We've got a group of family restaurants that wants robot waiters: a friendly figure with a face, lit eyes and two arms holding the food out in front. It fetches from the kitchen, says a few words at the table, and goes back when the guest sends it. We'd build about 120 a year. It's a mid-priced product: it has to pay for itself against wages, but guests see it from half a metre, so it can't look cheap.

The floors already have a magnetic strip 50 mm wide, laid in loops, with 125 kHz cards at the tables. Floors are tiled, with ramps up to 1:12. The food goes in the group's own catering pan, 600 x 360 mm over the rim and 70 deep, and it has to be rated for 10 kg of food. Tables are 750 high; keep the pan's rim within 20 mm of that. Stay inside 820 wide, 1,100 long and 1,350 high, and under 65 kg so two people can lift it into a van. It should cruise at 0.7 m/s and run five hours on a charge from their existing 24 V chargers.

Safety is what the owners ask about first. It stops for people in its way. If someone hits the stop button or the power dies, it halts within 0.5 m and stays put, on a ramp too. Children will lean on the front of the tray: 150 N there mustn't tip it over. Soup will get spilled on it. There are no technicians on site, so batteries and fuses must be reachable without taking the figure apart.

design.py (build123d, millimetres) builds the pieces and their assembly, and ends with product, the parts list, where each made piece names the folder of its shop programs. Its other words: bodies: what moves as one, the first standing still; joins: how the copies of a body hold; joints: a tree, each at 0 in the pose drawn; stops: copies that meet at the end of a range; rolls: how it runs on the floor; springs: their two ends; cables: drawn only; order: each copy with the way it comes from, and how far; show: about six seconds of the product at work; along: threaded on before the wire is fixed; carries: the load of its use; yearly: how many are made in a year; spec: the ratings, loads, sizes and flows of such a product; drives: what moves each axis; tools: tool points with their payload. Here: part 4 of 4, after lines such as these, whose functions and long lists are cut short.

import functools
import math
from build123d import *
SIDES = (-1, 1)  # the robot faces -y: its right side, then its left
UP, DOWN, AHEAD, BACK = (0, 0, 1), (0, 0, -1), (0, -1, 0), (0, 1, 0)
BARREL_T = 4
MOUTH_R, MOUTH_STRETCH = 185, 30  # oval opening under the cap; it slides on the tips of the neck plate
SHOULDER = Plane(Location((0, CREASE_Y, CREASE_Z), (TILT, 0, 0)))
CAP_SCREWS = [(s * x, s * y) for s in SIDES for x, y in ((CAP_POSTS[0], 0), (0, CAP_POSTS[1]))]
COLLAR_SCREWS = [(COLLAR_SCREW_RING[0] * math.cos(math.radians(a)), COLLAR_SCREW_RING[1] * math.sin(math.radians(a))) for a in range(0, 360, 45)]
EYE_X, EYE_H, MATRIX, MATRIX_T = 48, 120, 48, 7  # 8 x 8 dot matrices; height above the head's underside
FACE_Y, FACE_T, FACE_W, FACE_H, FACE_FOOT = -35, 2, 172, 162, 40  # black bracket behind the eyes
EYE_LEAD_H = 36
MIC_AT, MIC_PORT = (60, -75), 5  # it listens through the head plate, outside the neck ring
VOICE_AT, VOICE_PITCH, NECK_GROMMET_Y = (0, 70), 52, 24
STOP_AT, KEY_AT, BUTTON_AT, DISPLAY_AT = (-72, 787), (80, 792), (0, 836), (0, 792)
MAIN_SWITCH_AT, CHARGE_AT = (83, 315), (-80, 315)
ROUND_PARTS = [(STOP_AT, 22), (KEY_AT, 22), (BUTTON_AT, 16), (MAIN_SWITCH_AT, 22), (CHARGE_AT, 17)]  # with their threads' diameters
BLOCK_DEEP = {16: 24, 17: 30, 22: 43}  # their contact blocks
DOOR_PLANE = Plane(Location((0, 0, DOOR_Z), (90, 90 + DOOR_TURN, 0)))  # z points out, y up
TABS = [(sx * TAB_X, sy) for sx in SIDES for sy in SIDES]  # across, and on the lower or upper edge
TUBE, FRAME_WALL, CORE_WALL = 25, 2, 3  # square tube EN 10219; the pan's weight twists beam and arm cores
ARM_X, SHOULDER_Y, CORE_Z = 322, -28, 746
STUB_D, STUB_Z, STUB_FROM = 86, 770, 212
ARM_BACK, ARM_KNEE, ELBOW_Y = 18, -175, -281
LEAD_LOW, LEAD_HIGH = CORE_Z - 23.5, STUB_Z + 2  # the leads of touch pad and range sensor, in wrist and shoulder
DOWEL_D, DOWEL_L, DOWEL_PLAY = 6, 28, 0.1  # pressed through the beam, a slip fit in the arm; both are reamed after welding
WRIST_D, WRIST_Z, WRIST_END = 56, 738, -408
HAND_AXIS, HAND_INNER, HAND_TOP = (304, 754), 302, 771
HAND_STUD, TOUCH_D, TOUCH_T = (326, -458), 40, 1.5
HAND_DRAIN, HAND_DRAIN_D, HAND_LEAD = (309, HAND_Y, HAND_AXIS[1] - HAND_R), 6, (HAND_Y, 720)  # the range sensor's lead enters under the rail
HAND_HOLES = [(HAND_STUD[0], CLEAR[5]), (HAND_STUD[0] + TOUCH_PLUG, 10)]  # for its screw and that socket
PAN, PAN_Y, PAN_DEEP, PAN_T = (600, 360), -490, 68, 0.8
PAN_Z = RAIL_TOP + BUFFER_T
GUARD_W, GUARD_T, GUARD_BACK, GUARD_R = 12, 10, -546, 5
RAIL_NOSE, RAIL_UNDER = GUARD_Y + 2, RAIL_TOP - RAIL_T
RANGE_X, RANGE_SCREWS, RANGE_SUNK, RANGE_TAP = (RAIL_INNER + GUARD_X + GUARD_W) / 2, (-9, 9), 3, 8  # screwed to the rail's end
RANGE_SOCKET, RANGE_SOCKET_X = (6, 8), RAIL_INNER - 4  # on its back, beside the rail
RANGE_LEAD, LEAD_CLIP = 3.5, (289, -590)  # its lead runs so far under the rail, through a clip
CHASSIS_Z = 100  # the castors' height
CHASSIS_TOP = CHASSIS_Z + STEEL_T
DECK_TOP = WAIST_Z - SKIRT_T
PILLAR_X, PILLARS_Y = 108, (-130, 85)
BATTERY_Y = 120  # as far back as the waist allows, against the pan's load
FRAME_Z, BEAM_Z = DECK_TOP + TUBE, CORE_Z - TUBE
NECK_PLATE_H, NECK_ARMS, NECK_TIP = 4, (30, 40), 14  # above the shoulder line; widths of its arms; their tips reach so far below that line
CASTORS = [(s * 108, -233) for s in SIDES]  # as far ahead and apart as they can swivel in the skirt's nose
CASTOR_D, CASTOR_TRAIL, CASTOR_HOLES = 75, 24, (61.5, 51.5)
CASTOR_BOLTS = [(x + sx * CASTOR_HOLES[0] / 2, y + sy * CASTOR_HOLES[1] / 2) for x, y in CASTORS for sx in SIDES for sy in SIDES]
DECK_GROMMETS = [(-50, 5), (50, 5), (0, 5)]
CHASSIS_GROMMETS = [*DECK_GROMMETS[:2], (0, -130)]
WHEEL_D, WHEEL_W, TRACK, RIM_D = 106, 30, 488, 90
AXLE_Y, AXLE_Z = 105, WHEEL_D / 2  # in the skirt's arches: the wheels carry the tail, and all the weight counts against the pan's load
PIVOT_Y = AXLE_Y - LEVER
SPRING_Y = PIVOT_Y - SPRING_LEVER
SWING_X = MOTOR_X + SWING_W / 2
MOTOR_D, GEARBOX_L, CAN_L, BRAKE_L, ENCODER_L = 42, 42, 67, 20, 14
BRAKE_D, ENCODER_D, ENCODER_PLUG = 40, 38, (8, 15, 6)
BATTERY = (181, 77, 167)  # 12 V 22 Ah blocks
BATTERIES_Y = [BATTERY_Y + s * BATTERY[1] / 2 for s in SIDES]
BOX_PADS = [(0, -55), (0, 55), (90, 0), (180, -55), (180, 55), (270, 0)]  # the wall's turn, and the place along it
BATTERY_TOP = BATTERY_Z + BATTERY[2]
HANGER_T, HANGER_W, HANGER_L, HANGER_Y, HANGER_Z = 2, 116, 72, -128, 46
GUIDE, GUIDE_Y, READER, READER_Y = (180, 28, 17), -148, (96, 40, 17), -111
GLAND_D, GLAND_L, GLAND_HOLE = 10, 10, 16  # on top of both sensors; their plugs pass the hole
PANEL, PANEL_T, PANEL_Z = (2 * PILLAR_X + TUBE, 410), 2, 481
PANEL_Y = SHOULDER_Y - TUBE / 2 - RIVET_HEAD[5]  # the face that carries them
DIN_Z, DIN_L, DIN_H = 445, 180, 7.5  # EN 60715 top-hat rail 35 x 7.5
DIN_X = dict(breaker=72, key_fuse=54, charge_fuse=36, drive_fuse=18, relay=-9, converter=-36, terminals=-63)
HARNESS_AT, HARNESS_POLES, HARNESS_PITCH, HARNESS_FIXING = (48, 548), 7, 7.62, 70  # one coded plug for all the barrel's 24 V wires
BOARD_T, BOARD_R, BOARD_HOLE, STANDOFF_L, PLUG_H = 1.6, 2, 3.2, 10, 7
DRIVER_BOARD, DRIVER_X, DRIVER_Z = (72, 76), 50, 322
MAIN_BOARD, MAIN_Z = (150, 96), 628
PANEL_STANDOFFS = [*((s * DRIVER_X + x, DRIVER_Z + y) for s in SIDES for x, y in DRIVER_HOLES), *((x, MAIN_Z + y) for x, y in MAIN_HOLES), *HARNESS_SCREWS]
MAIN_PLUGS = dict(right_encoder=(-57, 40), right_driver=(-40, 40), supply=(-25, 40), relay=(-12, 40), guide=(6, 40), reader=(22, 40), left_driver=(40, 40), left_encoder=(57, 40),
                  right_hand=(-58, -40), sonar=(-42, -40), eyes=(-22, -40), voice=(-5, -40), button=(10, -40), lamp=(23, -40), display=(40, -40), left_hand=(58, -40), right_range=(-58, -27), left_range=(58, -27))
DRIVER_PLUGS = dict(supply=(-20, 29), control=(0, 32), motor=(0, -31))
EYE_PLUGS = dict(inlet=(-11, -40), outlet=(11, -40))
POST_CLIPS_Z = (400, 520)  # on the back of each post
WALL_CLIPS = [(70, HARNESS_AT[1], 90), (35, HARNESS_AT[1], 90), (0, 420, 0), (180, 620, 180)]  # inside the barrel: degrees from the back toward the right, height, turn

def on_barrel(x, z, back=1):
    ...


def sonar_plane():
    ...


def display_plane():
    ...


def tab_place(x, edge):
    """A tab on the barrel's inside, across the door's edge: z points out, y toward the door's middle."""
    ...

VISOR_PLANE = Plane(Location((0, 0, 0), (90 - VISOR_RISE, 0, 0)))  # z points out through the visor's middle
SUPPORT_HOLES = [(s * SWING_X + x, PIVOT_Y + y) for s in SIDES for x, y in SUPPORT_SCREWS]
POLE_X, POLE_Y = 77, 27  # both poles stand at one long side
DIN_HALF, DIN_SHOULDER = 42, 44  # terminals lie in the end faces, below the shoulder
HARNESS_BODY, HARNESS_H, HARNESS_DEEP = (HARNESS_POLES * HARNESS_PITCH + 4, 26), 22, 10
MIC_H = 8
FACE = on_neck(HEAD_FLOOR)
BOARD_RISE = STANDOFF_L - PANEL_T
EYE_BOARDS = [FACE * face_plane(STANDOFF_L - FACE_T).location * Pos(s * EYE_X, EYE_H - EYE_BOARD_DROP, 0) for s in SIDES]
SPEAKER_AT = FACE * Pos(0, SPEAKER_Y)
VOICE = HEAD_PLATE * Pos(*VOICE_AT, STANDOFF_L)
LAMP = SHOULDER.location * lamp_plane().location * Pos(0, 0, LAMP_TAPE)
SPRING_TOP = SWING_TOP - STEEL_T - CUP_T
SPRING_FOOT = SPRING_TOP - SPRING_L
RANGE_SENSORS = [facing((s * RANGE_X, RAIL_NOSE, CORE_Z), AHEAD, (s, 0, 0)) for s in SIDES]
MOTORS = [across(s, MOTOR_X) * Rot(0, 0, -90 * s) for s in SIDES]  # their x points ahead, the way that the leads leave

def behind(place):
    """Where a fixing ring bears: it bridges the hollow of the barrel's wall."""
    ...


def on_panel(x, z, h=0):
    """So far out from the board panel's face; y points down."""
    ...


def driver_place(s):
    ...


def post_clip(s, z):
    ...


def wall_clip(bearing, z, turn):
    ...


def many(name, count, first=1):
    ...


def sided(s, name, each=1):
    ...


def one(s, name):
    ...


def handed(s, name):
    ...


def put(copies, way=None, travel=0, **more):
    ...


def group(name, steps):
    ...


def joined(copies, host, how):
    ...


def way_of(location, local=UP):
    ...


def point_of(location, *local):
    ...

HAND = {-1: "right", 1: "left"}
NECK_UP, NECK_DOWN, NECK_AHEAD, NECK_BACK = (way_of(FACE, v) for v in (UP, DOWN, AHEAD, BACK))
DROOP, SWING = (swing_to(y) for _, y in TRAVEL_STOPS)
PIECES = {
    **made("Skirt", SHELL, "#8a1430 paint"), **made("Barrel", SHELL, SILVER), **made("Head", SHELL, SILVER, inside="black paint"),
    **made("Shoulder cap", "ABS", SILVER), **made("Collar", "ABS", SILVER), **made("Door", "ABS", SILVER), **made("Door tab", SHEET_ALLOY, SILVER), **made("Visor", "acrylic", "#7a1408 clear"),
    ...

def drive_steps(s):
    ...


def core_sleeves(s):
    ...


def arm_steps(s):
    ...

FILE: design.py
def panel_steps():
    pairs = [("Stop button", "Stop contacts"), ("Key switch", "Key contacts"), ("Table button", "Button contacts"), ("Main switch", "Main contacts"), ("Charge socket", "Socket terminals")]
    ways = [on_barrel(*place).z_dir for place, _ in ROUND_PARTS]
    return [step for (front, back), way in zip(pairs, ways) for step in (put(f"{front}-1", tuple(way), 30), put(f"{back}-1", path=[list(-way * 60), [0, 0, 650]]))]


ON_RAIL = ["End clamp-1", "Terminal block-1", "Converter-1", "Drive relay-1", "Fuse holder-1", "Fuse holder-2", "Key fuse holder-1", "Circuit breaker-1", "End clamp-2"]
DOOR_OUT = tuple(DOOR_PLANE.z_dir)

# In service, floor sensors, drives, springs and castors come off from below; batteries, fuses and boards through the door; the head after its two plugs and the eight collar screws; the arm lids after their tape is cut with a thread.
# Head, arms and barrel bring their own leads, which are plugged into the board panel through the door; each hand's two leads are laid before the hand goes on.
ORDER = [
    *[step for s in SIDES for step in drive_steps(s) + arm_steps(s)],
    group("sensors", [put("Sensor hanger-1"), put(many("Sensor nut", 4), UP, 60), put(["Guide sensor-1", "Card reader-1"], DOWN, 15), put(many("Sensor screw", 4), DOWN, 30)]),
    group("middle deck", [put("Middle deck-1"), put(many("Shell stud", 4), DOWN, 25), put(many("Grommet", 3), UP, 10)]),
    group("panel", [
        put("Board panel-1"), put(many("Rail nut", 2) + many("Panel standoff", len(PANEL_STANDOFFS)), AHEAD, 12), put("Mounting rail-1", BACK, 10), put(many("Mounting rail screw", 2), BACK, 20),
        *[put(copy, (1, 0, 0), 220) for copy in ON_RAIL],
        put([*many("Driver board", 2), "Main board-1", "Harness socket-1"], BACK, 10), put(many("Board screw", len(PANEL_STANDOFFS)), BACK, 10)]),
    group("frame", [
        put("Shoulder beam-1"), put(many("Frame post", 2), DOWN, 10), put(many("Frame foot", 2), DOWN, 10), put(many("Bolt sleeve", 4) + many("Tapped sleeve", 4), UP, 30), put("Neck tube-1", UP, 10), put("Neck plate-1", UP, 20),
        put(many("Shoulder dowel", 4), UP, 30), put(many("Frame nut", 2), UP, 15), put(many("Frame nut", 4, 3), AHEAD, 15), put("Thick grommet-4", NECK_UP, 10), put(many("Cable clip", 4), BACK, 10),
        *[put(f"Post bolt-{k}", path=[list(Vector(NECK_DOWN) * 30), [y, x, 0]]) for k, (x, y) in enumerate(CAP_SCREWS, 1)], put(many("Post nut", 4), NECK_UP, 20), put("@panel", AHEAD, 90), put(many("Panel screw", 4), AHEAD, 20)]),
    *[group(f"tab {k}", [put(f"Door tab-{k}"), put(f"Door nut-{k}", way_of(tab_place(*tab), DOWN), 10)]) for k, tab in enumerate(TABS, 1)],
    group("barrel", [put("Barrel-1"), *[put(f"@tab {k}", path=[list(way_of(tab_place(*tab), (0, 0, -10))), [0, 0, -80 * tab[1]], list(DOOR_PLANE.z_dir * 100)]) for k, tab in enumerate(TABS, 1)],
                     put("Ultrasonic sensor-1", path=[list(-sonar_plane().z_dir * 80), [0, 0, 600]]), *panel_steps(), put(["Display-1", "Display window-1"], tuple(display_plane().z_dir), 30),
                     *[put(f"Cable clip-{k}", path=[list(way_of(wall_clip(*place), (0, 0, 120))), [0, 0, 500]]) for k, place in enumerate(WALL_CLIPS, 5)], put("Cap seal-1", NECK_UP, 10)]),
    group("spider", [put("Collar spider-1"), put(many("Spider nut", len(COLLAR_SCREWS)), NECK_DOWN, 35)]),
    *[group(f"eye {k}", [put(f"Eye board-{k}"), put([f"Eye matrix-{k}", f"Eye LED-{k}"], NECK_AHEAD, 10)]) for k in (1, 2)],
    group("face", [put("Eye bracket-1"), put(many("Eye standoff", 8), NECK_BACK, 50), put("Thin grommet-2", NECK_AHEAD, 10), put("@eye 1", NECK_AHEAD, 10), put("@eye 2", NECK_AHEAD, 10), put(many("Eye screw", 8), NECK_AHEAD, 20)]),
    group("head shell", [put("Head-1"), put(many("Head nut", 4), NECK_DOWN, 15), put("Visor-1", way_of(FACE * VISOR_PLANE.location), 100)]),
    group("head", [
        put("Head plate-1"), put(many("Head plate nut", 4), NECK_UP, 10), put(many("Head plate nut", 2, 5) + many("Voice standoff", 2), NECK_DOWN, 12), put("Thin grommet-1", NECK_UP, 10),
        put(["Speaker-1", "Microphone-1"], NECK_UP, 10), put(many("Speaker screw", 4), NECK_DOWN, 20), put(many("Speaker nut", 4), NECK_UP, 30),
        put("Voice module-1", NECK_UP, 10), put(many("Voice screw", 2), NECK_UP, 20), put("@face", NECK_UP, 30), put(many("Eye bracket screw", 2), NECK_UP, 170),
        put("@head shell", NECK_UP, 180), put(many("Head screw", 4), NECK_DOWN, 20), put("Neck ring-1", NECK_DOWN, 10), group("collar plate", [put("Collar plate-1"), put("Grommet-4", NECK_UP, 10)]), put("@collar plate", NECK_DOWN, 10), put(many("Neck screw", 4), NECK_DOWN, 35)]),
    put("Chassis plate-1"), put(many("Castor nut", len(CASTOR_BOLTS)), UP, 10), put(many("Guide bolt", 2), UP, 80), put(many("Thick grommet", 3), UP, 10), put(many("Travel stop", 4), DOWN, 80),
    *[put([f"Castor {part}-{k}" for part in ("plate", "fork", "wheel")], DOWN, 110) for k in (1, 2)], put(many("Castor screw", len(CASTOR_BOLTS)), DOWN, 120),
    put(many("Pillar", 4), UP, 30), put(many("Pillar nut", 4), DOWN, 20),
    put("Tail weight-1", DOWN, 110), put(many("Tail weight screw", 2), UP, 20),
    *[put(f"@{HAND[s]} drive", DOWN, 110) for s in SIDES], put(many("Support screw", 8), UP, 20),
    put(many("Spring cup", 2), DOWN, 100), put(many("Wheel spring", 2), DOWN, 90), put(many("Spring seat", 2), DOWN, 60), put(many("Spring nut", 2), DOWN, 50),
    put("@sensors", DOWN, 90), put(many("Hanger screw", 4), DOWN, 90),
    put("Battery box-1", UP, 140), put(many("Box screw", 4), UP, 40), put(many("Battery mat", 4), UP, 140), put(many("Box pad", len(BOX_PADS)), UP, 140),
    put("@middle deck", UP, 20), put("@frame", UP, 30), put(many("Frame screw", 4), UP, 50),
    put("Skirt-1", UP, 900), put("@barrel", UP, 680), put(many("Shell sleeve", 4), UP, 650), put(many("Shell nut", 4), UP, 650), put("Harness plug-1", path=[[0, 80, 0], [350, 0, 0]]),
    *[group(f"battery {k}", [put(f"Battery-{k}"), put(f"Battery loop-{k}", in_place="tied")]) for k in (1, 2)],
    put("@battery 2", path=[[0, 0, 5], [0, -BATTERY[1], 0], [0, 0, 195], [400, 0, 0]]), put("@battery 1", path=[[0, 0, 200], [400, 0, 0]]),
    group("strap", [put("Battery strap-1"), put("Strap pad-1", DOWN, 50)]), put("@strap", path=[[0, 0, 80], [0, -30, 0], [400, 0, 0]]), put(many("Strap screw", 2), UP, 650),
    *[put(f"@{HAND[s]} arm", path=[[0, 0, DOWEL_L - TUBE + 0.3], [260 * s, 0, 0]]) for s in SIDES], put(many("Shoulder bolt", 4), UP, 200), put(many("Cap post", 4), NECK_UP, 20),
    put("Rim guard-1", UP, 30), put(many("Guard washer", 4), DOWN, 10), put(many("Guard screw", 4), DOWN, 30), put("Warning label-1", UP, 10), put(many("Pan buffer", 4), UP, 30),
    put("Shoulder cap-1", NECK_UP, 60), put("Tail lamp-1", way_of(LAMP), 20), put("Collar-1", NECK_UP, 10), put("@spider", NECK_UP, 40), put(many("Spider screw", 4), NECK_UP, 50),
    put("@head", NECK_UP, 20), *[put(f"Collar screw-{k}", NECK_UP, 150) for k in range(1, len(COLLAR_SCREWS) + 1)],
    put("Door-1", DOOR_OUT, 100), *[put(f"Door screw-{k}", way_of(tab_place(*tab)), 100) for k, tab in enumerate(TABS, 1)], put("Pan-1", UP, 90), put("Meal tray-1", UP, 90),
]

# Steel is MAG welded (fillets, and plugs at the wrist bar), aluminium TIG welded. Shells are bonded with methacrylate, the door's tabs while screwed to the door and the cover brackets while screwed to the core;
# the shoulder plates with a bead all round that seals them. Pads, mats, seals, buffers, clips, microphone and lamp are self-adhesive.
JOINS = [
    *[join for s in SIDES for join in (
        *joined(sided(s, "Pivot bush", 2), handed(s, "swing arm"), "press"), [sided(s, "Bearing outer ring", 2)[1], one(s, "Bearing housing"), "press"],
        *joined(sided(s, "Bearing inner ring", 2) + [one(s, "Key")], one(s, "Axle"), "press"), [one(s, "Circlip"), one(s, "Bearing housing"), "snap"], [one(s, "Tyre"), one(s, "Wheel hub"), "overmould"],
        *joined([one(s, "Knee plate"), one(s, "Wrist bar"), *sided(s, "Screw sleeve", 2)], one(s, "Arm tube"), "weld"), *joined([one(s, "Knee plate"), *core_sleeves(s)], one(s, "Shoulder tube"), "weld"),
        *joined(sided(s, "Bolt sleeve", 2), one(s, "Frame foot"), "weld"), *joined(sided(s, "Cover nut", 2), one(s, "Cover bracket"), "press"),
        [one(s, "Shoulder sleeve"), one(s, "Shoulder plate"), "weld"], *joined([one(s, "Wrist sleeve"), one(s, "Elbow plate")], one(s, "Cuff"), "weld"), [one(s, "Pan stop"), one(s, "Pan rail"), "press"],
        *joined([one(s, "Shoulder plate"), one(s, "Cover bracket")], handed(s, "arm cover"), "glue"), *joined([one(s, "Touch pad"), one(s, "Hand seal")], handed(s, "hand"), "glue"),
        *joined([handed(s, "arm cover"), handed(s, "arm lid")], handed(s, "lid tape"), "glue"), [one(s, "Elbow seal"), one(s, "Elbow plate"), "glue"], [one(s, "Lead clip"), one(s, "Pan rail"), "glue"],
        *joined(sided(s, "Lid nut", 2) + sided(s, "Elbow nut", 3), handed(s, "arm cover"), "crimp"), [one(s, "Frame nut"), one(s, "Frame foot"), "crimp"], *joined(many("Frame nut", 2, 4 + s), one(s, "Frame post"), "crimp"),
        *joined(sided(s, "Cable clip", 2), one(s, "Frame post"), "glue"), [one(s, "Battery loop"), one(s, "Battery"), "tie"],
        *joined([one(s, "Frame foot"), "Shoulder beam-1"], one(s, "Frame post"), "weld"), [one(s, "Eye matrix"), one(s, "Eye board"), "solder"], [one(s, "Eye LED"), one(s, "Eye matrix"), "glue"])],  # the dots come potted in their matrix
    *joined(["Shoulder beam-1", "Neck plate-1"], "Neck tube-1", "weld"), *joined(many("Tapped sleeve", 4), "Shoulder beam-1", "weld"), *joined(many("Shoulder dowel", 4), "Shoulder beam-1", "press"),
    *joined(many("Castor nut", len(CASTOR_BOLTS)) + many("Guide bolt", 2), "Chassis plate-1", "weld"),
    *joined(many("Travel stop", 4), "Chassis plate-1", "glue"), *joined(many("Pan buffer", 2), "Pan rail-2", "glue"), *joined(many("Pan buffer", 2, 3), "Pan rail-1", "glue"),
    *joined(many("Sensor nut", 4), "Sensor hanger-1", "press"),
    *joined(many("Shell stud", 4), "Middle deck-1", "press"), *joined(many("Rail nut", 2) + many("Panel standoff", len(PANEL_STANDOFFS)), "Board panel-1", "press"),
    *joined(many("Head plate nut", 6) + many("Voice standoff", 2), "Head plate-1", "press"), *joined(many("Eye standoff", 8), "Eye bracket-1", "press"),
    *joined(many("Spider nut", len(COLLAR_SCREWS)), "Collar spider-1", "press"), ["Cap seal-1", "Barrel-1", "glue"],
    *joined(ON_RAIL, "Mounting rail-1", "clamp"),
    ["Harness plug-1", "Harness socket-1", "clamp"], *joined(many("Cable clip", len(WALL_CLIPS), 5), "Barrel-1", "glue"),
    *[[f"Door nut-{k}", f"Door tab-{k}", "press"] for k in range(1, 5)], *joined(many("Door tab", 4), "Barrel-1", "glue"),
    ["Strap pad-1", "Battery strap-1", "glue"], *joined(many("Box pad", len(BOX_PADS)) + many("Battery mat", 4), "Battery box-1", "glue"), ["Ultrasonic sensor-1", "Barrel-1", "glue"], ["Tail lamp-1", "Shoulder cap-1", "glue"], ["Warning label-1", "Rim guard-1", "glue"],
    ["Display-1", "Barrel-1", "clamp"], ["Display window-1", "Display-1", "glue"],  # the display comes with its window fitted, and holds by its own spring clips
    *joined(many("Head nut", 4), "Head-1", "crimp"), ["Visor-1", "Head-1", "glue"], ["Microphone-1", "Head plate-1", "glue"],
    *[["Pan-1", copy, "rests"] for copy in many("Pan buffer", 4)], ["Meal tray-1", "Pan-1", "rests"],
]

# ---- The loom
BLACK_LEAD, RED_LEAD, GREY_LEAD, BLUE_LEAD = "black rubber", "red plastic", "grey plastic", "blue plastic"
POWER_D, PAIR_D, SIGNAL_D, THIN_D, FINE_D = 3.5, 4.5, 4, 2.5, 1.5  # one core of 2.5 mm2, two of 0.75, up to six of 0.14, one of 0.34 or three of 0.14, one of 0.25
BEND = 4  # in diameters
POLE_H, UPPER_TIER, LOWER_TIER = 7.5, 41, 27  # the tiers stand so far out from the panel
ABOVE, BELOW = SIDES  # the two terminal faces of the devices on the rail
SLOT_PITCH = 4.5


def port(location, x=0, y=0, z=0, out=UP, lead=20, body="frame"):
    """A terminal and the corner where its lead first bends."""
    start = Vector(point_of(location, x, y, z))
    return [(body, start), (body, start + Vector(way_of(location, out)) * lead)]


def cable(d, finish, start, corners, end):
    """A cable from one port to another, straight between corners and rounded at them."""
    path = [*start, *(("frame", Vector(p)) for p in corners), *end[::-1]]
    legs = [b - a for (_, a), (_, b) in zip(path, path[1:])]
    through = [(*path[0], legs[0])]
    for (body, corner), before, after in zip(path[1:], legs, legs[1:]):
        back = min(BEND * d * math.tan(math.radians(before.get_angle(after)) / 2), 0.9 * before.length, 0.9 * after.length)
        through += [(body, corner - before.normalized() * back, before), (body, corner + after.normalized() * back, after)] if back > 0.5 else [(body, corner, after)]
    through.append((*path[-1], legs[-1]))
    return {"d": d, "finish": finish, "through": [[body, list(p), list(way.normalized())] for body, p, way in through]}


def over_panel(x, z, h):
    return tuple(on_panel(x, z, h).position)


def terminal(unit, face, way=0, tier=UPPER_TIER, lead=16):
    """A screw terminal on the mounting rail; the ways lie 9 apart."""
    return port(on_panel(DIN_X[unit] + 9 * way, DIN_Z, tier), y=face * DIN_HALF, out=(0, face, 0), lead=lead)


def pole(k, end, lead):
    """end is 1 on the door's side."""
    return port(Pos(end * POLE_X, BATTERIES_Y[k] + SIDES[k] * POLE_Y, BATTERY_TOP + POLE_H), lead=lead)


def main_plug(name, h=UPPER_TIER):
    return port(on_panel(0, MAIN_Z, BOARD_RISE), *MAIN_PLUGS[name], BOARD_T + PLUG_H, lead=h - BOARD_RISE - BOARD_T - PLUG_H)


def driver_plug(s, name, h):
    return port(driver_place(s), *DRIVER_PLUGS[name], BOARD_T + PLUG_H, lead=h - BOARD_RISE - BOARD_T - PLUG_H)


def eye_plug(k, name):
    return port(EYE_BOARDS[k], *EYE_PLUGS[name], BOARD_T + PLUG_H)


def contacts(place, x=0, y=0):
    return port(behind(place), x, y, -BLOCK_DEEP[dict(ROUND_PARTS)[place]], DOWN, 18)


def rise(place, low, high, slot):
    """Two corners that lead a cable straight up through a grommet, in one of five slots round a sixth."""
    x, y, _ = Vector(place) + Vector(5.5 * (slot < 5), 0).rotate(Axis.Z, 72 * slot)
    return [(x, y, low), (x, y, high)]


def in_clips(clips, slot):
    """Through a row of clips, in one of their eight slots."""
    return [point_of(clip, SLOT_PITCH * (slot % 4 - 1.5), y, SLOT_PITCH * (1 + slot // 4)) for clip in clips for y in (20, -20)]


def up_post(s, slot):
    return in_clips([post_clip(s, z) for z in POST_CLIPS_Z], slot)


def to_main(s, slot, plug, h):
    """The corners up a post and in along the main board's lower row, and the plug there."""
    run = up_post(s, slot)
    return [*run, over_panel(run[-1][0], MAIN_Z - MAIN_PLUGS[plug][1], h)], main_plug(plug, h)


def drive_cables(s):
    k, arm, motor_h = s > 0, f"{HAND[s]} swing arm", DECK_GROMMETS[0][1] - PANEL_Y
    brake_z = -GEARBOX_L - CAN_L - BRAKE_L / 2
    ahead = lambda r, z, lead: port(MOTORS[k], r, 0, z, (1, 0, 0), lead, arm)
    base = lambda slot, z=AXLE_Z: [(s * x, y, h) for x, y, h in rise(DECK_GROMMETS[1], z, DECK_TOP + 24, slot)]
    encoder, control = to_main(s, 3 * k, f"{HAND[s]}_encoder", 33), to_main(s, 4 + 3 * (not k), f"{HAND[s]}_driver", 39)
    return [
        cable(PAIR_D, BLACK_LEAD, ahead(MOTOR_D / 2 - 0.1, 5 - GEARBOX_L - CAN_L, 30), base(5)[:1], driver_plug(s, "motor", motor_h)),
        cable(SIGNAL_D, GREY_LEAD, ahead((ENCODER_D + ENCODER_PLUG[0]) / 2, brake_z - (BRAKE_L + ENCODER_L) / 2, 50), [*base(4, AXLE_Z - 8), over_panel(encoder[0][0][0], DRIVER_Z, motor_h), *encoder[0]], encoder[1]),
        cable(SIGNAL_D, GREY_LEAD, driver_plug(s, "control", 35), [over_panel(control[0][0][0], DRIVER_Z + DRIVER_PLUGS["control"][1] + 8, 35), *control[0][1:]], control[1]),
        cable(PAIR_D, RED_LEAD, driver_plug(s, "supply", 48 + 8 * k), [], terminal("terminals", BELOW, s, lead=24 + 10 * k)),
        *[cable(FINE_D, colour, ahead(BRAKE_D / 2, brake_z - 3 + way, 30), [*base(slot, AXLE_Z + 8), over_panel(s * 14 + 2 * way, DRIVER_Z - 20, UPPER_TIER)], terminal("relay", BELOW, way + s / 10, LOWER_TIER, 44))
          for colour, way, slot in ((BLUE_LEAD, 1.5, 2 + (not k)), (BLACK_LEAD, -1.5, 2 + k))],
    ]


def through_arm(s, ahead, up):
    """From the wrist into the barrel, so far off the middle of the grommets."""
    low, high, beside = LEAD_LOW, LEAD_HIGH, ARM_X - 20
    arm = [(ARM_X, WRIST_END, low), (ARM_X, ELBOW_Y + 12, low), (beside, ELBOW_Y + 36, low), (beside, SHOULDER_Y - 70, low), (beside, SHOULDER_Y - 30, high), (beside, SHOULDER_Y, high), (STUB_FROM - 25, SHOULDER_Y, high), (STUB_FROM - 45, SHOULDER_Y + 35, high - 12)]
    return [(s * x, y - ahead, z + up) for x, y, z in arm]


def hand_cables(s):
    pad = port(Pos(s * HAND_HOLES[1][0], HAND_STUD[1], HAND_TOP - PLUG_H), out=DOWN, lead=HAND_TOP - PLUG_H - LEAD_LOW)
    socket = port(RANGE_SENSORS[s > 0], RANGE_SOCKET_X - RANGE_X, 0, -RANGE_SOCKET[1], DOWN, 10)
    (clip_x, clip_y), under, (y, z), before = LEAD_CLIP, RAIL_UNDER - RANGE_LEAD, HAND_LEAD, HAND_INNER - 20
    into_hand = [(RANGE_SOCKET_X, clip_y - 42, under), (clip_x, clip_y - 20, under), (clip_x, GUARD_BACK, under), (before, y - 30, z), (before, y, z), (ARM_X, y, z)]
    return [cable(THIN_D, GREY_LEAD, pad, through_arm(s, 1.5, 2), main_plug(f"{HAND[s]}_hand")),
            cable(SIGNAL_D, BLACK_LEAD, socket, [(s * x, y, z) for x, y, z in into_hand] + through_arm(s, -1, -1.5), main_plug(f"{HAND[s]}_range", 50))]


def floor_cable(name, y, slot, post_slot, h):
    run, plug = to_main(1, post_slot, name, h)
    way = [*rise(CHASSIS_GROMMETS[2], CHASSIS_Z - 14, 140 + 6 * slot, slot), *rise(DECK_GROMMETS[2], 190 + 6 * slot, FRAME_Z + 3 * slot, slot), over_panel(run[0][0], DRIVER_Z - 12, h + 20), *run]
    return cable(SIGNAL_D, GREY_LEAD, port(Pos(0, y, HANGER_Z + GLAND_L), lead=12), way, plug)


def lamp_wire(x, colour):
    """Out of the barrel's mouth and on under the cap."""
    way = [point_of(SHOULDER.location, NECK_ARMS[1] + x + dx, y, h) for dx, y, h in ((0, MOUTH_R - 20, -30), (0, MOUTH_R, 6), (-10, MOUTH_R + MOUTH_STRETCH + 15 + x, 6))]
    return cable(FINE_D, colour, [(body, p + Vector(x, 0, 0)) for body, p in main_plug("lamp")], way, port(LAMP, x, z=-8, out=DOWN, lead=6))


def up_neck(x, top):
    return [point_of(FACE, x, NECK_GROMMET_Y, h) for h in (-140, top)]


def harness(k, d, colour, start, end, down=True):
    """One pole of the barrel's plug: the wire from the rail to its socket, and the wire from the plug along the wall to a switch."""
    x, left = HARNESS_PITCH * (HARNESS_POLES // 2 - k), HARNESS_POLES - 1 - k
    socket = port(on_panel(*HARNESS_AT, BOARD_RISE), x, HARNESS_BODY[1] / 2, HARNESS_H / 2, (0, 1, 0), 12 + 3 * min(left, 3))
    plug = port(on_panel(*HARNESS_AT, BOARD_RISE), x, z=2 * HARNESS_H, lead=14 + 4 * left)
    run = in_clips([wall_clip(*place) for place in WALL_CLIPS[:2 + down]], k)
    return [cable(d, colour, start, [], socket), cable(d, colour, plug, [(run[0][0] + 20 + 4 * left, plug[1][1].Y, run[0][2]), *run], end)]


# Rails
#   24 V battery, 22 Ah, 16 A breaker: two blocks in series -> breaker -> main switch -> 10 A drive fuse. The leads' ring terminals wear insulating boots
#   29 V charge, 6 A from an outside charger: socket -> 10 A charge fuse -> breaker.
#   24 V drives, 8 A at the peak: drive fuse -> the relay's NO contact -> terminal block -> a red pair to each driver board. The block's outer ways are plus, its inner ways minus, tied to the chassis by one wire.
#   24 V keyed, 1.2 A: drive fuse -> 2 A key fuse -> key switch -> converter, and -> stop button (NC) -> the charge socket's switch (NC) -> relay coil -> the main board's transistor.
#   24 V brakes, 0.3 A: the relay coil's plus -> an NO contact -> a blue core to each brake; their black cores -> a third NO contact -> minus. Each coil has its varistor. The motors cannot feed this rail.
#     Stop button, charger's plug, key, main switch, a blown fuse or a broken wire each drop the relay, which cuts the drives and closes the brakes. The board sees the coil's plus, and after a stop or a charge waits for the table button.
#   5 V logic, 3 A: converter -> main board -> the plug of each user.
#   The barrel's switches and socket hang on one coded plug. Every other kind of lead has a plug of its own family or width, so that only left and right can be swapped.
# Users
#   wheel motors, 1.5 A rated and 4 A at the limit: black pair from their driver boards, which main plugs right_driver and left_driver steer, and which report faults and the motor's current there. No fans.
#   range sensors: black cables along the rails and through the arms to right_range and left_range. Their fields overlap from 0.43 m ahead of the guard, and the controller stops for what they see within 0.9 m,
#     or when a motor's current jumps. It drives at 0.7 m/s at most, at 0.4 m/s on ramps, which a floor card before each announces, and creeps at 0.1 m/s beside a table.
#   encoders: grey cables to right_encoder and left_encoder. Guide bar: guide. Card reader: reader. Ultrasonic pair: sonar. Touch pads: right_hand and left_hand, through the arms, plugged at both ends.
#   display, table button, tail lamp: their own plugs. Eyes: eyes, chained from right to left. Voice module: voice; speaker and microphone plug into it.
CABLES = [
    cable(POWER_D, BLUE_LEAD, pole(0, -1, 22), [], pole(1, -1, 22)),
    cable(POWER_D, RED_LEAD, pole(0, 1, 60), [], terminal("breaker", BELOW, lead=22)),
    cable(POWER_D, BLACK_LEAD, pole(1, 1, 15), [(PILLAR_X - 6, y, BATTERY_TOP + POLE_H + 15) for y in (BATTERY_Y + 40, BATTERIES_Y[0] - 45)] + [over_panel(DIN_X["terminals"], DRIVER_Z + 8, 78)], terminal("terminals", BELOW, 0.5, LOWER_TIER, 34)),
    cable(POWER_D, RED_LEAD, terminal("drive_fuse", BELOW), [], terminal("relay", BELOW, -0.5)),
    cable(POWER_D, RED_LEAD, terminal("drive_fuse", BELOW, 0, LOWER_TIER), [], terminal("key_fuse", BELOW, 0, LOWER_TIER)),
    cable(POWER_D, RED_LEAD, terminal("relay", ABOVE, -0.5, LOWER_TIER, 20), [], terminal("terminals", ABOVE, -1.5, LOWER_TIER, 20)),
    cable(POWER_D, RED_LEAD, terminal("charge_fuse", BELOW), [over_panel(PILLAR_X, DIN_Z + face * (DIN_HALF + 16), UPPER_TIER + 6) for face in SIDES], terminal("breaker", ABOVE)),
    cable(THIN_D, BLACK_LEAD, terminal("converter", ABOVE, 0.5, LOWER_TIER, 12), [], terminal("terminals", ABOVE, 0.5, LOWER_TIER, 12)),
    *harness(0, POWER_D, RED_LEAD, terminal("breaker", ABOVE, 0, LOWER_TIER), contacts(MAIN_SWITCH_AT, 5)),
    *harness(1, THIN_D, BLUE_LEAD, terminal("key_fuse", ABOVE), contacts(KEY_AT, -5, -4), False),
    *harness(2, POWER_D, RED_LEAD, terminal("charge_fuse", ABOVE), contacts(CHARGE_AT, -4, -4)),
    *harness(3, POWER_D, RED_LEAD, terminal("drive_fuse", ABOVE), contacts(MAIN_SWITCH_AT, -5)),
    *harness(4, THIN_D, BLUE_LEAD, terminal("relay", ABOVE, 0.5, LOWER_TIER), contacts(CHARGE_AT, -4, 4)),
    *harness(5, THIN_D, BLUE_LEAD, terminal("converter", ABOVE, 0.5, lead=28), contacts(KEY_AT, 5, -4), False),
    *harness(6, POWER_D, BLACK_LEAD, terminal("terminals", ABOVE, -0.5, lead=36), contacts(CHARGE_AT, 4, -4)),
    cable(THIN_D, BLUE_LEAD, contacts(KEY_AT, 5, 4), [], contacts(STOP_AT, 0, 5)),
    cable(THIN_D, BLUE_LEAD, contacts(STOP_AT, 0, -5), in_clips([wall_clip(*WALL_CLIPS[2])], 7), contacts(CHARGE_AT, 4, 4)),
    cable(PAIR_D, BLUE_LEAD, terminal("relay", ABOVE, 0.5), [], main_plug("relay")),
    cable(FINE_D, BLUE_LEAD, terminal("relay", ABOVE, 0.5, LOWER_TIER, 7), [], terminal("relay", ABOVE, 1.5, lead=7)),
    cable(FINE_D, BLACK_LEAD, terminal("relay", ABOVE, -1.5, lead=7), [over_panel(DIN_X["converter"], DIN_Z + DIN_HALF + 7, UPPER_TIER + 12)], terminal("terminals", ABOVE, 0.5, lead=7)),
    cable(PAIR_D, RED_LEAD, terminal("converter", ABOVE, -0.5), [], main_plug("supply", 48)),
    *[lead for s in SIDES for lead in drive_cables(s) + hand_cables(s)],
    floor_cable("guide", GUIDE_Y, 4, 6, 51), floor_cable("reader", READER_Y, 1, 2, 45),
    cable(SIGNAL_D, GREY_LEAD, port(sonar_plane().location, z=-BARREL_T - 10.4, out=DOWN), [*in_clips([wall_clip(*WALL_CLIPS[3])], 5), *(over_panel(MAIN_PLUGS["sonar"][0], PANEL_Z + PANEL[1] / 2 + 16, h) for h in (-40, UPPER_TIER))], main_plug("sonar")),
    cable(SIGNAL_D, GREY_LEAD, main_plug("display"), [], port(display_plane().location, z=-22, out=DOWN)),
    cable(SIGNAL_D, GREY_LEAD, main_plug("button"), [], contacts(BUTTON_AT)),
    lamp_wire(-1, RED_LEAD), lamp_wire(1, BLACK_LEAD),
    cable(SIGNAL_D, BLACK_LEAD, main_plug("eyes", 70), [*up_neck(-4, EYE_LEAD_H), *(point_of(FACE, -EYE_X, y, EYE_LEAD_H) for y in (0, FACE_Y - 37))], eye_plug(0, "inlet")),
    cable(SIGNAL_D, BLACK_LEAD, eye_plug(0, "outlet"), [], eye_plug(1, "inlet")),
    cable(SIGNAL_D, GREY_LEAD, main_plug("voice", 70), up_neck(4, EYE_LEAD_H), port(VOICE, 8, -13, BOARD_T + PLUG_H)),
    cable(SIGNAL_D, BLACK_LEAD, port(VOICE, -8, -13, BOARD_T + PLUG_H, lead=34), [point_of(FACE, 4 - EYE_X, y, h) for y, h in ((NECK_GROMMET_Y, EYE_LEAD_H + 14), (0, EYE_LEAD_H - 4), (FACE_Y - 20, EYE_LEAD_H - 4))], port(SPEAKER_AT, z=18, lead=16)),
    cable(THIN_D, BLACK_LEAD, port(VOICE, 0, 13, BOARD_T + PLUG_H, lead=12), [point_of(FACE, FACE_W / 2 + 10, y, MIC_H + 14) for y in (NECK_GROMMET_Y, FACE_Y - 10)], port(FACE, *MIC_AT, MIC_H, lead=14)),
    cable(POWER_D, BLACK_LEAD, terminal("terminals", BELOW, -0.5, LOWER_TIER), [over_panel(-DRIVER_X - 16, DRIVER_Z, 40), *rise(DECK_GROMMETS[0], FRAME_Z, 180, 2)], port(Pos(*SUPPORT_HOLES[2], CHASSIS_TOP + 4))),
]

product = {
    "name": "Restaurant waiter robot",
    "yearly": 120,
    "pieces": PIECES,
    "bodies": {
        "frame": ["Chassis plate-1"],
        **{f"{HAND[s]} swing arm": [handed(s, "swing arm"), *(copy for name, each in (("Pivot bush", 2), ("Gearbox", 1), ("Motor", 1), ("Motor brake", 1), ("Encoder", 1), ("Motor screw", 4), ("Bearing housing", 1), ("Housing screw", 4), ("Bearing outer ring", 2), ("Circlip", 1), ("Spring cup", 1)) for copy in sided(s, name, each))] for s in SIDES},
        **{f"{HAND[s]} wheel": [copy for name, each in (("Axle", 1), ("Motor shaft", 1), ("Coupling", 1), ("Set screw", 2), ("Bearing inner ring", 2), ("Bearing spacer", 1), ("Key", 1), ("Wheel hub", 1), ("Tyre", 1), ("Wheel washer", 1), ("Wheel screw", 1)) for copy in sided(s, name, each)] for s in SIDES},
        **{f"{HAND[s]} castor {part}": [one(s, f"Castor {part}")] for s in SIDES for part in ("fork", "wheel")},
    },
    "joins": JOINS,
    "joints": [
        *[{"name": f"{HAND[s]} suspension", "type": "hinge", "on": "frame", "moves": f"{HAND[s]} swing arm", "at": [s * SWING_X, PIVOT_Y, AXLE_Z], "axis": [1, 0, 0], "range": [-DROOP, SWING]} for s in SIDES],
        *[{"name": f"{HAND[s]} wheel", "type": "hinge", "on": f"{HAND[s]} swing arm", "moves": f"{HAND[s]} wheel", "at": [s * TRACK / 2, AXLE_Y, AXLE_Z], "axis": [1, 0, 0]} for s in SIDES],
        *[{"name": f"{HAND[s]} swivel", "type": "hinge", "on": "frame", "moves": f"{HAND[s]} castor fork", "at": [x, y, CHASSIS_Z], "axis": [0, 0, 1]} for s, (x, y) in zip(SIDES, CASTORS)],
        *[{"name": f"{HAND[s]} castor", "type": "hinge", "on": f"{HAND[s]} castor fork", "moves": f"{HAND[s]} castor wheel", "at": [x, y + CASTOR_TRAIL, CASTOR_D / 2], "axis": [1, 0, 0]} for s, (x, y) in zip(SIDES, CASTORS)],
    ],
    "stops": [{"joint": f"{HAND[s]} suspension", "at": end, "between": [handed(s, "swing arm"), stop]} for s in SIDES for end, stop in zip((-DROOP, SWING), sided(s, "Travel stop", 2))],
    "springs": [{"copy": one(s, "Wheel spring"), "from": ["frame", [s * SWING_X, SPRING_Y, SPRING_FOOT]], "to": [f"{HAND[s]} swing arm", [s * SWING_X, SPRING_Y, SPRING_TOP]]} for s in SIDES],
    # 150 rpm on a wheel of 106 gives 0.83 m/s; the peak is the drivers' limit of 4 A, 140 N at the tyres. It is for level floors and ramps to 1:12
    "drives": [{"joint": f"{HAND[s]} wheel", "by": [one(s, "Gearbox"), one(s, "Motor shaft")], "rated": 1.47, "peak": 3.7, "speed": 900, "brake": True} for s in SIDES],
    "rolls": {"along": list(AHEAD), "wheels": [*([f"{HAND[s]} wheel", one(s, "Tyre")] for s in SIDES), *([f"{HAND[s]} castor", one(s, "Castor wheel")] for s in SIDES)]},
    "tools": [{"on": "Pan-1", "at": [0, PAN_Y, PAN_Z - PAN_DEEP], "payload_kg": 10}],
    "carries": [{"on": ["Pan-1"], "newtons": 100}],
    "cables": CABLES,
    "order": ORDER,
    "show": [
        {"light": True, "seconds": 0.5},
        {"move": {"roll": 700}, "seconds": 2},
        {"move": {"right suspension": 3, "left suspension": 3}, "seconds": 0.3},
        {"move": {"right suspension": 0, "left suspension": 0}, "seconds": 0.3},
        {"move": {"roll": 600, "right swivel": 180, "left swivel": 180}, "seconds": 1},
        {"move": {"roll": 0}, "seconds": 2},
    ],
    "spec": {"grams": 55000, "size": [None, None, 1200], "volts": 24, "watts": 62, "run_hours": 5},
}
